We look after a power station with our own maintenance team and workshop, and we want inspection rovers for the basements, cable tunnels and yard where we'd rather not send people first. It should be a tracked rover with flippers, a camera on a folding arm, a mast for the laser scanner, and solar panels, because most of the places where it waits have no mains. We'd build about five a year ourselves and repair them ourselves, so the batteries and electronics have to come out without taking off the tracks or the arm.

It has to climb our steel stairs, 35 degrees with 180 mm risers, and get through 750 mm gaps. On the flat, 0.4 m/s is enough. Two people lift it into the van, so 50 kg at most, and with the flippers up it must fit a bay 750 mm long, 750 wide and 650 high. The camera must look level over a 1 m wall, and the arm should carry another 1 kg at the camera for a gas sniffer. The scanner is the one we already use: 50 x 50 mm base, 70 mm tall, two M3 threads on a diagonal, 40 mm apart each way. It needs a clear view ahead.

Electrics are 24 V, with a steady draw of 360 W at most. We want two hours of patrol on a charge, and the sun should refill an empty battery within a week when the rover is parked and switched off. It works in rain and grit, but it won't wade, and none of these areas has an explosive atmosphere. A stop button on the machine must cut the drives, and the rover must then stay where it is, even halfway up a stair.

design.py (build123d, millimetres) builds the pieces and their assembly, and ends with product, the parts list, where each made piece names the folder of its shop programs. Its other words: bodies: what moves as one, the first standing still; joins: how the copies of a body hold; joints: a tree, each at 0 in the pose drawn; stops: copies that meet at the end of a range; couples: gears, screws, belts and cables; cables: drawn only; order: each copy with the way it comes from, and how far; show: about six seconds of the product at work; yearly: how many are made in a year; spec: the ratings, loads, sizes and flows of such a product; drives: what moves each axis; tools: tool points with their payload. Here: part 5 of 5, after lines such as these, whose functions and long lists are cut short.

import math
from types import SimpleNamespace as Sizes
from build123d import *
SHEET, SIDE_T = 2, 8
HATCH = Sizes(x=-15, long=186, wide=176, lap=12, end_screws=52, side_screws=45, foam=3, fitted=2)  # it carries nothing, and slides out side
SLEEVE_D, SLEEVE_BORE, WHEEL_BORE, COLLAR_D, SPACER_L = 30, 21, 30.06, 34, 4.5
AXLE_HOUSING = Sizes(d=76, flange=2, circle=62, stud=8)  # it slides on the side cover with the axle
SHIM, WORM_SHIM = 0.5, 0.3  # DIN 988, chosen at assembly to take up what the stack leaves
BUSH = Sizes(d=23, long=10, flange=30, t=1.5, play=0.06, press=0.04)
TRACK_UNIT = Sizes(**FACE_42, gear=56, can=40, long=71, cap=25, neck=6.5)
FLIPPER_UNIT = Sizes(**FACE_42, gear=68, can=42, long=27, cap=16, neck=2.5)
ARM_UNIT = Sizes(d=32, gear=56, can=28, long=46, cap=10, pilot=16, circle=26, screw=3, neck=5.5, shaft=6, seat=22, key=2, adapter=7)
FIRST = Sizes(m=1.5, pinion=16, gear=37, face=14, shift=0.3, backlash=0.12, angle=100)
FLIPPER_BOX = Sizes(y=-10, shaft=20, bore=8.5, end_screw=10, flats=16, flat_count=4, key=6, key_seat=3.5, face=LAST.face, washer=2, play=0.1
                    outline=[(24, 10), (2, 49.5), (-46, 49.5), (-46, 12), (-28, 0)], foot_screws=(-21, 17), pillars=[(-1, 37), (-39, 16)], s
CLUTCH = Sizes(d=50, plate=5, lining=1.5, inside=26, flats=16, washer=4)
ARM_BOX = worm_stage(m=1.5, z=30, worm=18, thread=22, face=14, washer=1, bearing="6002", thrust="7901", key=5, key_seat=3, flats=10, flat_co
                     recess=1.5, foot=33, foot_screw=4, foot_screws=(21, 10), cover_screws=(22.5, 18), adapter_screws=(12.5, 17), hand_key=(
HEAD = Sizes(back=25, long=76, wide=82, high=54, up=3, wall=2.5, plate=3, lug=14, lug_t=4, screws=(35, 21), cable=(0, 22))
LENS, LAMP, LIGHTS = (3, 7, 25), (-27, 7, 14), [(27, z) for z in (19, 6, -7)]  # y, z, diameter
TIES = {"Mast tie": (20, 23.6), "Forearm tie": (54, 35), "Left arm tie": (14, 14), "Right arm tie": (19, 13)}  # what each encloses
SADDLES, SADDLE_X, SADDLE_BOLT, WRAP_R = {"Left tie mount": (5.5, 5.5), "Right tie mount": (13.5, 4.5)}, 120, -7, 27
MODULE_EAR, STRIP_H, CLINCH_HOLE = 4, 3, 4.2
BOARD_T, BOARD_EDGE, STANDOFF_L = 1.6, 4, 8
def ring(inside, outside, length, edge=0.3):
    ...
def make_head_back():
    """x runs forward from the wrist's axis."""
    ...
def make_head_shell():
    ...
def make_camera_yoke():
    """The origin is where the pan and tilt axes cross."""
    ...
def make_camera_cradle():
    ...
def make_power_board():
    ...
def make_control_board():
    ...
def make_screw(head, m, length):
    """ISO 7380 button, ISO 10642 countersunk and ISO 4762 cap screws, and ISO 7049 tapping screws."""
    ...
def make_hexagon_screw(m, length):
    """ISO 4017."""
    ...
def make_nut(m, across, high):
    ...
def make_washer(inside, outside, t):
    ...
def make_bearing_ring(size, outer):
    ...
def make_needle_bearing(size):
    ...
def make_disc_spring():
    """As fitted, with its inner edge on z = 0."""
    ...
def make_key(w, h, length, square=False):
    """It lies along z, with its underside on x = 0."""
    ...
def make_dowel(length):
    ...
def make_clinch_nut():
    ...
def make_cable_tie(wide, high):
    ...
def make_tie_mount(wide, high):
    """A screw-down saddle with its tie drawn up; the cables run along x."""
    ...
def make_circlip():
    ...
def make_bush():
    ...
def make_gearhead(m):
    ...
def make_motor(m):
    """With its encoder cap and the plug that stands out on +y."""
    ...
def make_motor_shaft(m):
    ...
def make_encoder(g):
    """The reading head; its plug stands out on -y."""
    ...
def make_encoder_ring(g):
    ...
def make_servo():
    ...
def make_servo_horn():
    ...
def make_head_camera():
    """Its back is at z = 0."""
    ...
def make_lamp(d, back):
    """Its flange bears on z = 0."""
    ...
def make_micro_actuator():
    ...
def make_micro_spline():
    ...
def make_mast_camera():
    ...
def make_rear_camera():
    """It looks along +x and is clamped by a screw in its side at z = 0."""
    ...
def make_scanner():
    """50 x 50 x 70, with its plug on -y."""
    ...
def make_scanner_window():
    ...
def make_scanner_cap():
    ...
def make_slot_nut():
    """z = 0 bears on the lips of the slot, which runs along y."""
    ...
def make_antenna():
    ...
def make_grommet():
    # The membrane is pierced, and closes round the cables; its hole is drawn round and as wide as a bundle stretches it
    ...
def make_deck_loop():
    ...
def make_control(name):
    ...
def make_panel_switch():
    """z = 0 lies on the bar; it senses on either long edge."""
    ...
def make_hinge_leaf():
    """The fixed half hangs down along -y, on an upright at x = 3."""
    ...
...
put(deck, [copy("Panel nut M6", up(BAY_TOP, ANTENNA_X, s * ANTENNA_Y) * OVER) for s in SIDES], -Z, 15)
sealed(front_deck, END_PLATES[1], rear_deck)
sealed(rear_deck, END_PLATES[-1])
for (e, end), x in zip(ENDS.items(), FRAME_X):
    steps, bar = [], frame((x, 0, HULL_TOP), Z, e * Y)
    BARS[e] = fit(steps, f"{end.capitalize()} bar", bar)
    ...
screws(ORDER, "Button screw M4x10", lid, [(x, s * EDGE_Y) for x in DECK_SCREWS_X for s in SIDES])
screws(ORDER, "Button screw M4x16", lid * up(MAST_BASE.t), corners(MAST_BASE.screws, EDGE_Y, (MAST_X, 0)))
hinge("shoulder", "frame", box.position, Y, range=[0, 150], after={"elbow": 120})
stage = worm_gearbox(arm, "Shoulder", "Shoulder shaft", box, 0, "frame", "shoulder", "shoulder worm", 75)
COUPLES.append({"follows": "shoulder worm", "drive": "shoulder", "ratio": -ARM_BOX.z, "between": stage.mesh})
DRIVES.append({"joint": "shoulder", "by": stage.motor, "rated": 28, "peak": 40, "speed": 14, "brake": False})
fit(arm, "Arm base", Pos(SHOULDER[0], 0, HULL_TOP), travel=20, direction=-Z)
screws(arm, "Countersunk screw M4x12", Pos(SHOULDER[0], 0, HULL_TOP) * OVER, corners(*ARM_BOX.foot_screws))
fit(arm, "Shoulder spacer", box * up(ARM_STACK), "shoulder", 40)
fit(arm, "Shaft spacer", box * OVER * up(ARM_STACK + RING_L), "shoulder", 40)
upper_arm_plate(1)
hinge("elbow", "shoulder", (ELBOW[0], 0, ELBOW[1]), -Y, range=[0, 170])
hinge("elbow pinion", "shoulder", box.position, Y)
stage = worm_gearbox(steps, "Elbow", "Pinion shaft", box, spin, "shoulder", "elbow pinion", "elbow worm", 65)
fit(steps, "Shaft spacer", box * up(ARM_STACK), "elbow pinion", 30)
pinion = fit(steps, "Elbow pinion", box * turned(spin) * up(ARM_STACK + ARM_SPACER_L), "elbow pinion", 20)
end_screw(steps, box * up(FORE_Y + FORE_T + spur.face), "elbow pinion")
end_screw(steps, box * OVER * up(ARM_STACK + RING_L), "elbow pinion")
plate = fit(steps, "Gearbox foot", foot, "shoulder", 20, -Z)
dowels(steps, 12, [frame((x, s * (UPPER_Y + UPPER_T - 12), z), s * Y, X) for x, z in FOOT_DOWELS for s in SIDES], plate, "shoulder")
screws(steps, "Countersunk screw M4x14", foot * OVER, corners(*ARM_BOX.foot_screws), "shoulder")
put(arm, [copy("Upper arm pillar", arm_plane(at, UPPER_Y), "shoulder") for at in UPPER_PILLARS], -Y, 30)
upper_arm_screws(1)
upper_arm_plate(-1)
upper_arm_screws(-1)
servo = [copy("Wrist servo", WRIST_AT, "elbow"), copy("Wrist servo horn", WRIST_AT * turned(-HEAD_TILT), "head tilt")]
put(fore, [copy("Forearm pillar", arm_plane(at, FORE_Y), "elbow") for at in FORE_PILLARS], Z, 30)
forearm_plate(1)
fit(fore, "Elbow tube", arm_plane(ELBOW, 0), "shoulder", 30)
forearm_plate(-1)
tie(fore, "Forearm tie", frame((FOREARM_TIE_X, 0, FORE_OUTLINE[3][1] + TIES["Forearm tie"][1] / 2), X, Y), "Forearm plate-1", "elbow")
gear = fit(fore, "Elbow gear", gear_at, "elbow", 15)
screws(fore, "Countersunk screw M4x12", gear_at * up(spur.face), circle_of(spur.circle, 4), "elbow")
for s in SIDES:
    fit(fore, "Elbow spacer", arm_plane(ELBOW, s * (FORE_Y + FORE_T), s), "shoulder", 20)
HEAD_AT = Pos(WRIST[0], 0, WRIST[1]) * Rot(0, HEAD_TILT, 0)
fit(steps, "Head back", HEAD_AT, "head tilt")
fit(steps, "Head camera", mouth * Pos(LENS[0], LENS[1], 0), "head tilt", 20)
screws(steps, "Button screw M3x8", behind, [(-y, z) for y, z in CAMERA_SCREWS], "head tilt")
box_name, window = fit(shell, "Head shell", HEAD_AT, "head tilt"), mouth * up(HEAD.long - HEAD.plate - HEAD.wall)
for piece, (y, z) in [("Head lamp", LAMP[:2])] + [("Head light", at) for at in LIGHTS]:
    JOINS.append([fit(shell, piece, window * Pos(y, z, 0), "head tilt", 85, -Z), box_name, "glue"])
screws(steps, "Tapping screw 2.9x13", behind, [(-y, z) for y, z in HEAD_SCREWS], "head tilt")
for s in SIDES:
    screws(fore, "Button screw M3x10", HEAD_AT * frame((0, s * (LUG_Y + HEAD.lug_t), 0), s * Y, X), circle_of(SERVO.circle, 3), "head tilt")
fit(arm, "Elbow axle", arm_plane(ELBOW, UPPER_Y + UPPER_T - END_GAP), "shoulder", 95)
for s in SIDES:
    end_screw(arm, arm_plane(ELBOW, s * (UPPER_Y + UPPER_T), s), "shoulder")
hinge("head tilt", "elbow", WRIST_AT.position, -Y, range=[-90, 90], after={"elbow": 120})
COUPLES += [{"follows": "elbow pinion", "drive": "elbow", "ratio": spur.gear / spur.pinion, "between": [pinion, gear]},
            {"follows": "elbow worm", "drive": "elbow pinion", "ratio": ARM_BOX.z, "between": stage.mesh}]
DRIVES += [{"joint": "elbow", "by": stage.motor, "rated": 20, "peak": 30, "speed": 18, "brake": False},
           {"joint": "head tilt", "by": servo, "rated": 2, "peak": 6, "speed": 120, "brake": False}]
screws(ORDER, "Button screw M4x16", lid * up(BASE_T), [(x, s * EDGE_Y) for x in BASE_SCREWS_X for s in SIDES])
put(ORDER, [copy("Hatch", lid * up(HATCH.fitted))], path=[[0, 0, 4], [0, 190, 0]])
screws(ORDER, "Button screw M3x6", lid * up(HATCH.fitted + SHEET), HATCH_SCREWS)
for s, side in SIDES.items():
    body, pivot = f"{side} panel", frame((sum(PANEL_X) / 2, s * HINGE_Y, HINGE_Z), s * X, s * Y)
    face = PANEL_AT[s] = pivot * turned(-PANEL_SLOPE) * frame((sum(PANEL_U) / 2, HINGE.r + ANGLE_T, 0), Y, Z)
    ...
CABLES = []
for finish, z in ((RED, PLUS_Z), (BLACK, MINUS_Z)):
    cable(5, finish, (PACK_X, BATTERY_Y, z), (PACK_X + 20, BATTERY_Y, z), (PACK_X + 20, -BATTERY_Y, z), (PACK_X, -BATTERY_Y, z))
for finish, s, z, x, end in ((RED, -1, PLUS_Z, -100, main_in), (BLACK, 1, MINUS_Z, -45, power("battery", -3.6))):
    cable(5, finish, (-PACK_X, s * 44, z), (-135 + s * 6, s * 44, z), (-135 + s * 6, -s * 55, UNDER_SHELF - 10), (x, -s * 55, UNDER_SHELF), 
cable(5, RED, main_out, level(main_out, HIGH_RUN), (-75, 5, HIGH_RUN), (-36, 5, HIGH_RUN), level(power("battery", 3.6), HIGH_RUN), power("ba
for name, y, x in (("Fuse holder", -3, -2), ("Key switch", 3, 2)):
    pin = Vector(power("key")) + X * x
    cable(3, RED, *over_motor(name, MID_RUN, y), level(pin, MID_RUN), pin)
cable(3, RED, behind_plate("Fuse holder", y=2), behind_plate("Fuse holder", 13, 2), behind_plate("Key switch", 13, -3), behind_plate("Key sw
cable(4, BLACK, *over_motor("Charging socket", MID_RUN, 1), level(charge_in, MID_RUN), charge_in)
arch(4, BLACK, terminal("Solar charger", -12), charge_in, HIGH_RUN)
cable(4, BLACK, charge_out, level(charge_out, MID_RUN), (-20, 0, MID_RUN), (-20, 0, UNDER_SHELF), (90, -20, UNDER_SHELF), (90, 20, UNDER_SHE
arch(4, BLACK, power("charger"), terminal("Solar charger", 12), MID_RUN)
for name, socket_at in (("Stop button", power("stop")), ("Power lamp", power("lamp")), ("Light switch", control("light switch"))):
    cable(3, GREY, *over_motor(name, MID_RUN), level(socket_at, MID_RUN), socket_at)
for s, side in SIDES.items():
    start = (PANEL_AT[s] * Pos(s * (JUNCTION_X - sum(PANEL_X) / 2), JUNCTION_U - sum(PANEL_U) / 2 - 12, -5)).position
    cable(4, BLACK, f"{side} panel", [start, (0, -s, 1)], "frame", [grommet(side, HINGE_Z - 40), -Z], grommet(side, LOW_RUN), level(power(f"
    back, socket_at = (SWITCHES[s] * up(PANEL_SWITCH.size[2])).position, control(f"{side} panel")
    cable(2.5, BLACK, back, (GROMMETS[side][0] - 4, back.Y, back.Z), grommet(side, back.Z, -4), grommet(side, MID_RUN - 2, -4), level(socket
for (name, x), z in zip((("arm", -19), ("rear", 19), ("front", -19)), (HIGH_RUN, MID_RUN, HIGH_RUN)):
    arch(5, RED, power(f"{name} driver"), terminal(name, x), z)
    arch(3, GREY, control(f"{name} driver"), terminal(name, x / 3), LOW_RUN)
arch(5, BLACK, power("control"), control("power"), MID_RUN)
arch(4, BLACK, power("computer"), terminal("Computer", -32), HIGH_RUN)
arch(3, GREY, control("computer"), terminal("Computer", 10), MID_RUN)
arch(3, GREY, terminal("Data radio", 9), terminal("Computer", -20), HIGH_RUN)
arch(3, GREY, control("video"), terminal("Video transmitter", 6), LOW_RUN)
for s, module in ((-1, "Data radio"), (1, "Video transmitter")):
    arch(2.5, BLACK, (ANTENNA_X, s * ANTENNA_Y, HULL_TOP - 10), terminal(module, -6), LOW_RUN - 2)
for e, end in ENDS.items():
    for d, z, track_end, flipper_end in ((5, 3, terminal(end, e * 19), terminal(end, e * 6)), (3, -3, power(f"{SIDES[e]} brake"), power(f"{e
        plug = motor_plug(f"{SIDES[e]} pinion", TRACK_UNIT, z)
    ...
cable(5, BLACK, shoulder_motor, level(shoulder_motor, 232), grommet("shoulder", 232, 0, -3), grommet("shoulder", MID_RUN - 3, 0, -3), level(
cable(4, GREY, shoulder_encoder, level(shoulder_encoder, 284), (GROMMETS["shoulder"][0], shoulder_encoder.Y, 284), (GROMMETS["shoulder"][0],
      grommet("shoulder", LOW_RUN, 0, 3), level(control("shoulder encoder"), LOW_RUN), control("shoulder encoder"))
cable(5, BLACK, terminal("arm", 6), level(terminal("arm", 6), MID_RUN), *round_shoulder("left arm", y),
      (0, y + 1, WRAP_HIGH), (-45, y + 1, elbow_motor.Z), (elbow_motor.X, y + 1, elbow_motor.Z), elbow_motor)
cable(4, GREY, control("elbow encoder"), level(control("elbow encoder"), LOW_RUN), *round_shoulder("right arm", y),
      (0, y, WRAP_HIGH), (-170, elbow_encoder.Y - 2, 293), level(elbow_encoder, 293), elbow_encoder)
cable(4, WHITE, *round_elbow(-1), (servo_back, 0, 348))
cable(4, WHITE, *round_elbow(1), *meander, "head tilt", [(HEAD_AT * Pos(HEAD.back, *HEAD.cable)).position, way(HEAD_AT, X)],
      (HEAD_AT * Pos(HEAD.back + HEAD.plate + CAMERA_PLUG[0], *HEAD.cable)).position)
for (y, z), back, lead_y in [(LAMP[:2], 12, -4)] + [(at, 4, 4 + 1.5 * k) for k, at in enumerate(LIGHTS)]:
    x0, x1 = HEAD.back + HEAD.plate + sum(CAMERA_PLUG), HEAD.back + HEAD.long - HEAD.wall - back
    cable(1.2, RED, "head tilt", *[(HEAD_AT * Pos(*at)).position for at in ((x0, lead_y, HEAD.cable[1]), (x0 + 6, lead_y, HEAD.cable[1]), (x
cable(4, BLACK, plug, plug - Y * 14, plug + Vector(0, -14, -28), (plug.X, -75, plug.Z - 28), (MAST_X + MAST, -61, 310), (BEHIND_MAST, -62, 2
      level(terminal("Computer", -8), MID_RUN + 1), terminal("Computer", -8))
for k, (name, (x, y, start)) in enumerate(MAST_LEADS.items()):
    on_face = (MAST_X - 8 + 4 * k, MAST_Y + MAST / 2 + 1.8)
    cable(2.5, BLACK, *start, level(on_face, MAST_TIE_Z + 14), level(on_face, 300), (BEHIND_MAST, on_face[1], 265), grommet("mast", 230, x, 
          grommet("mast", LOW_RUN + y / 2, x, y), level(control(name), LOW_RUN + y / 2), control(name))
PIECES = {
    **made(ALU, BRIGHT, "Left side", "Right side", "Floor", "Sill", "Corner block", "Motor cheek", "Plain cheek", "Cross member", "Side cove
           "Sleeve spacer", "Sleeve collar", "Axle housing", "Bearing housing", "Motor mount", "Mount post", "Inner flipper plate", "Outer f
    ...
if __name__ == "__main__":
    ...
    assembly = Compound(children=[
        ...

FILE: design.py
        *copies("Head shell", make_head_shell()),  # Head shell
        *copies("Head back", make_head_back()),  # Head back
        *copies("Camera yoke", make_camera_yoke()),  # Camera yoke
        *copies("Camera cradle", make_camera_cradle()),  # Camera cradle
        *copies("Power board", make_power_board()),  # Power board
        *copies("Control board", make_control_board()),  # Control board
        *copies("Needle bearing HK2010", make_needle_bearing("HK2010")),  # Needle bearing HK2010
        *copies("Needle bearing HK1210", make_needle_bearing("HK1210")),  # Needle bearing HK1210
        *copies("Thrust washer", make_washer(FLIPPER_BOX.shaft + 0.1, 28, 1)),  # Thrust washer
        *copies("Clutch lining", make_washer(CLUTCH.inside, CLUTCH.d, CLUTCH.lining)),  # Clutch lining
        *copies("Clutch bush", ring(FLIPPER_BOX.shaft + BUSH.play, BUSH.d + BUSH.press, FIRST.face - 2)),  # Clutch bush
        *copies("Disc spring", make_disc_spring()),  # Disc spring
        *copies("Bearing 6806 outer ring", make_bearing_ring("6806", True)),  # Bearing 6806 outer ring
        *copies("Bearing 6806 inner ring", make_bearing_ring("6806", False)),  # Bearing 6806 inner ring
        *copies("Bearing 6804 outer ring", make_bearing_ring("6804", True)),  # Bearing 6804 outer ring
        *copies("Bearing 6804 inner ring", make_bearing_ring("6804", False)),  # Bearing 6804 inner ring
        *copies("Bearing 6002 outer ring", make_bearing_ring("6002", True)),  # Bearing 6002 outer ring
        *copies("Bearing 6002 inner ring", make_bearing_ring("6002", False)),  # Bearing 6002 inner ring
        *copies("Bearing 6801 outer ring", make_bearing_ring("6801", True)),  # Bearing 6801 outer ring
        *copies("Bearing 6801 inner ring", make_bearing_ring("6801", False)),  # Bearing 6801 inner ring
        *copies("Bearing 608 outer ring", make_bearing_ring("608", True)),  # Bearing 608 outer ring
        *copies("Bearing 608 inner ring", make_bearing_ring("608", False)),  # Bearing 608 inner ring
        *copies("Bearing 7901 outer ring", make_bearing_ring("7901", True)),  # Bearing 7901 outer ring
        *copies("Bearing 7901 inner ring", make_bearing_ring("7901", False)),  # Bearing 7901 inner ring
        *copies("Drive gearhead", make_gearhead(TRACK_UNIT)),  # Drive gearhead
        *copies("Drive motor", make_motor(TRACK_UNIT)),  # Drive motor
        *copies("Drive motor shaft", make_motor_shaft(TRACK_UNIT)),  # Drive motor shaft
        *copies("Flipper gearhead", make_gearhead(FLIPPER_UNIT)),  # Flipper gearhead
        *copies("Flipper motor", make_motor(FLIPPER_UNIT)),  # Flipper motor
        *copies("Flipper motor shaft", make_motor_shaft(FLIPPER_UNIT)),  # Flipper motor shaft
        *copies("Shoulder gearhead", make_gearhead(ARM_UNIT)),  # Shoulder gearhead
        *copies("Shoulder motor", make_motor(ARM_UNIT)),  # Shoulder motor
        *copies("Shoulder motor shaft", make_motor_shaft(ARM_UNIT)),  # Shoulder motor shaft
        *copies("Elbow gearhead", make_gearhead(ARM_UNIT)),  # Elbow gearhead
        *copies("Elbow motor", make_motor(ARM_UNIT)),  # Elbow motor
        *copies("Elbow motor shaft", make_motor_shaft(ARM_UNIT)),  # Elbow motor shaft
        *copies("Flipper encoder", make_encoder(FLIPPER_BOX)),  # Flipper encoder
        *copies("Flipper encoder ring", make_encoder_ring(FLIPPER_BOX)),  # Flipper encoder ring
        *copies("Support washer 20", make_washer(FLIPPER_BOX.shaft + 0.1, FLIPPER_BOX.shaft + 3, FLIPPER_BOX.washer)),  # Support washer 20
        *copies("Arm encoder", make_encoder(ARM_BOX)),  # Arm encoder
        *copies("Arm encoder ring", make_encoder_ring(ARM_BOX)),  # Arm encoder ring
        *copies("Support washer 15", make_washer(ARM_BOX.shaft + 0.1, ARM_BOX.shaft + 4, ARM_BOX.washer)),  # Support washer 15
        *copies("Key 6x6x22", make_key(6, 6, 22, square=True)),  # Key 6x6x22
        *copies("Key 5x5x14", make_key(5, 5, 14, square=True)),  # Key 5x5x14
        *copies("Key 6x4x12", make_key(6, 4, 12)),  # Key 6x4x12
        *copies("Key 6x4x18", make_key(6, 4, 18)),  # Key 6x4x18
        *copies("Key 6x4x36", make_key(6, 4, 36)),  # Key 6x4x36
        *copies("Circlip", make_circlip()),  # Circlip
        *copies("Sleeve shim", make_washer(SLEEVE_D + 0.1, 42, SHIM)),  # Sleeve shim
        *copies("Arm worm shim", make_washer(17, 23.9, WORM_SHIM)),  # Arm worm shim
        *copies("Dowel 4x8", make_dowel(8)),  # Dowel 4x8
        *copies("Dowel 4x12", make_dowel(12)),  # Dowel 4x12
        *copies("Dowel 4x16", make_dowel(16)),  # Dowel 4x16
        *copies("Clinch nut", make_clinch_nut()),  # Clinch nut
        *copies("Clinch stud", make_dowel(AXLE_HOUSING.stud)),  # Clinch stud
        *copies("Mast tie", make_cable_tie(*TIES["Mast tie"])),  # Mast tie
        *copies("Forearm tie", make_cable_tie(*TIES["Forearm tie"])),  # Forearm tie
        *copies("Left arm tie", make_cable_tie(*TIES["Left arm tie"])),  # Left arm tie
        *copies("Right arm tie", make_cable_tie(*TIES["Right arm tie"])),  # Right arm tie
        *copies("Left tie mount", make_tie_mount(*SADDLES["Left tie mount"])),  # Left tie mount
        *copies("Right tie mount", make_tie_mount(*SADDLES["Right tie mount"])),  # Right tie mount
        *copies("Shaft bush", make_bush()),  # Shaft bush
        *copies("Large washer M6", make_washer(6.4, 18, 1.6)),  # Large washer M6
        *copies("Washer M4", make_washer(4.3, 9, 0.8)),  # Washer M4
        *copies("Washer M5", make_washer(5.3, 10, 1)),  # Washer M5
        *copies("Washer M10", make_washer(10.5, 20, 2)),  # Washer M10
        *copies("Thick washer M10", make_washer(10.5, 28, CLUTCH.washer)),  # Thick washer M10
        *copies("Nut M3", make_nut(3, 5.5, 2.4)),  # Nut M3
        *copies("Nut M4", make_nut(4, 7, 3.2)),  # Nut M4
        *copies("Standoff", make_washer(3, 4.2, STANDOFF_L)),  # Standoff
        *copies("Hatch standoff", make_washer(3, CLINCH_HOLE, SHEET + HATCH.fitted)),  # Hatch standoff
        *copies("Slot nut", make_slot_nut()),  # Slot nut
        *copies("Panel nut M6", make_nut(6, 10, 2.5)),  # Panel nut M6
        *copies("Panel nut M8", make_nut(8, 12, 2.5)),  # Panel nut M8
        *copies("Panel nut M12", make_nut(12, 16, 2.5)),  # Panel nut M12
        *copies("Panel nut M16", make_nut(16, 20, 2.5)),  # Panel nut M16
        *copies("Stop button", make_control("Stop button")),  # Stop button
        *copies("Light switch", make_control("Light switch")),  # Light switch
        *copies("Power lamp", make_control("Power lamp")),  # Power lamp
        *copies("Key switch", make_control("Key switch")),  # Key switch
        *copies("Fuse holder", make_control("Fuse holder")),  # Fuse holder
        *copies("Charging socket", make_control("Charging socket")),  # Charging socket
        *copies("Antenna", make_antenna()),  # Antenna
        *copies("Grommet", make_grommet()),  # Grommet
        *copies("Deck loop", make_deck_loop()),  # Deck loop
        *copies("Battery", make_battery()),  # Battery
        *copies("Motor driver", make_module("Motor driver")),  # Motor driver
        *copies("Charge fuse", make_module("Charge fuse")),  # Charge fuse
        *copies("Main fuse", make_module("Main fuse")),  # Main fuse
        *copies("Panel switch", make_panel_switch()),  # Panel switch
        *copies("Computer", make_module("Computer")),  # Computer
        *copies("Solar charger", make_module("Solar charger")),  # Solar charger
        *copies("Data radio", make_module("Data radio")),  # Data radio
        *copies("Video transmitter", make_module("Video transmitter")),  # Video transmitter
        *copies("Wrist servo", make_servo()),  # Wrist servo
        *copies("Wrist servo horn", make_servo_horn()),  # Wrist servo horn
        *copies("Head camera", make_head_camera()),  # Head camera
        *copies("Head lamp", make_lamp(LAMP[2], 12)),  # Head lamp
        *copies("Head light", make_lamp(5, 4)),  # Head light
        *copies("Micro actuator", make_micro_actuator()),  # Micro actuator
        *copies("Micro actuator spline", make_micro_spline()),  # Micro actuator spline
        *copies("Mast camera", make_mast_camera()),  # Mast camera
        *copies("Rear camera", make_rear_camera()),  # Rear camera
        *copies("Scanner", make_scanner()),  # Scanner
        *copies("Scanner window", make_scanner_window()),  # Scanner window
        *copies("Scanner cap", make_scanner_cap()),  # Scanner cap
        *copies("Hinge leaf", make_hinge_leaf()),  # Hinge leaf
        *copies("Hinge flap", make_hinge_flap()),  # Hinge flap
        *copies("Solar panel", make_solar_panel()),  # Solar panel
        *copies("Bus ribbon", make_bus_ribbon()),  # Bus ribbon
        *copies("Button screw M3x4", make_screw("button", 3, 4)),  # Button screw M3x4
        *copies("Button screw M3x6", make_screw("button", 3, 6)),  # Button screw M3x6
        *copies("Button screw M3x8", make_screw("button", 3, 8)),  # Button screw M3x8
        *copies("Button screw M3x10", make_screw("button", 3, 10)),  # Button screw M3x10
        *copies("Button screw M3x12", make_screw("button", 3, 12)),  # Button screw M3x12
        *copies("Button screw M4x8", make_screw("button", 4, 8)),  # Button screw M4x8
        *copies("Button screw M4x10", make_screw("button", 4, 10)),  # Button screw M4x10
        *copies("Button screw M4x12", make_screw("button", 4, 12)),  # Button screw M4x12
        *copies("Button screw M4x16", make_screw("button", 4, 16)),  # Button screw M4x16
        *copies("Button screw M4x20", make_screw("button", 4, 20)),  # Button screw M4x20
        *copies("Button screw M4x30", make_screw("button", 4, 30)),  # Button screw M4x30
        *copies("Button screw M6x12", make_screw("button", 6, 12)),  # Button screw M6x12
        *copies("Button screw M10x16", make_screw("button", 10, 16)),  # Button screw M10x16
        *copies("Cap screw M2x6", make_screw("cap", 2, 6)),  # Cap screw M2x6
        *copies("Cap screw M3x12", make_screw("cap", 3, 12)),  # Cap screw M3x12
        *copies("Cap screw M4x22", make_screw("cap", 4, 22)),  # Cap screw M4x22
        *copies("Cap screw M4x30", make_screw("cap", 4, 30)),  # Cap screw M4x30
        *copies("Cap screw M4x45", make_screw("cap", 4, 45)),  # Cap screw M4x45
        *copies("Countersunk screw M3x8", make_screw("flat", 3, 8)),  # Countersunk screw M3x8
        *copies("Countersunk screw M4x12", make_screw("flat", 4, 12)),  # Countersunk screw M4x12
        *copies("Countersunk screw M4x14", make_screw("flat", 4, 14)),  # Countersunk screw M4x14
        *copies("Countersunk screw M4x16", make_screw("flat", 4, 16)),  # Countersunk screw M4x16
        *copies("Countersunk screw M5x16", make_screw("flat", 5, 16)),  # Countersunk screw M5x16
        *copies("Countersunk screw M5x20", make_screw("flat", 5, 20)),  # Countersunk screw M5x20
        *copies("Hexagon screw M5x10", make_hexagon_screw(5, 10)),  # Hexagon screw M5x10
        *copies("Tapping screw 2.9x13", make_screw("tapping", 2.9, 13)),  # Tapping screw 2.9x13
    ])

product = {
    "name": "Solar-powered tracked rover with flippers",
    "yearly": 5,
    "pieces": PIECES,
    "bodies": BODIES,
    "joins": JOINS,
    "joints": JOINTS,
    "stops": STOPS,
    "couples": COUPLES,
    "drives": DRIVES,
    "tools": [{"on": "Head shell-1", "at": point(HEAD_AT, HEAD.back + HEAD.long, 0, HEAD.up), "payload_kg": 1}],
    "cables": CABLES,
    "order": ORDER,
    "show": [{"move": {"left track": 180, "right track": 180, "front flippers": 61, "rear flippers": 64}, "seconds": 1.5},
             {"move": {"shoulder": 100, "elbow": 90, "camera pan": -70, "camera tilt": 30}, "seconds": 1.5},
             {"move": {"head tilt": -40, "camera pan": 60, "front flippers": -25, "rear flippers": -22}, "seconds": 1.5},
             {"move": {"head tilt": 0, "left panel": 45, "right panel": 45}, "seconds": 1},
             {"move": {name: 0 for name in ("shoulder", "elbow", "camera pan", "camera tilt", "left panel", "right panel", "front flippers", "rear flippers")}, "seconds": 1.5}],
    "spec": {"grams": 36000, "volts": 24, "watts": 360, "run_hours": 2},
}
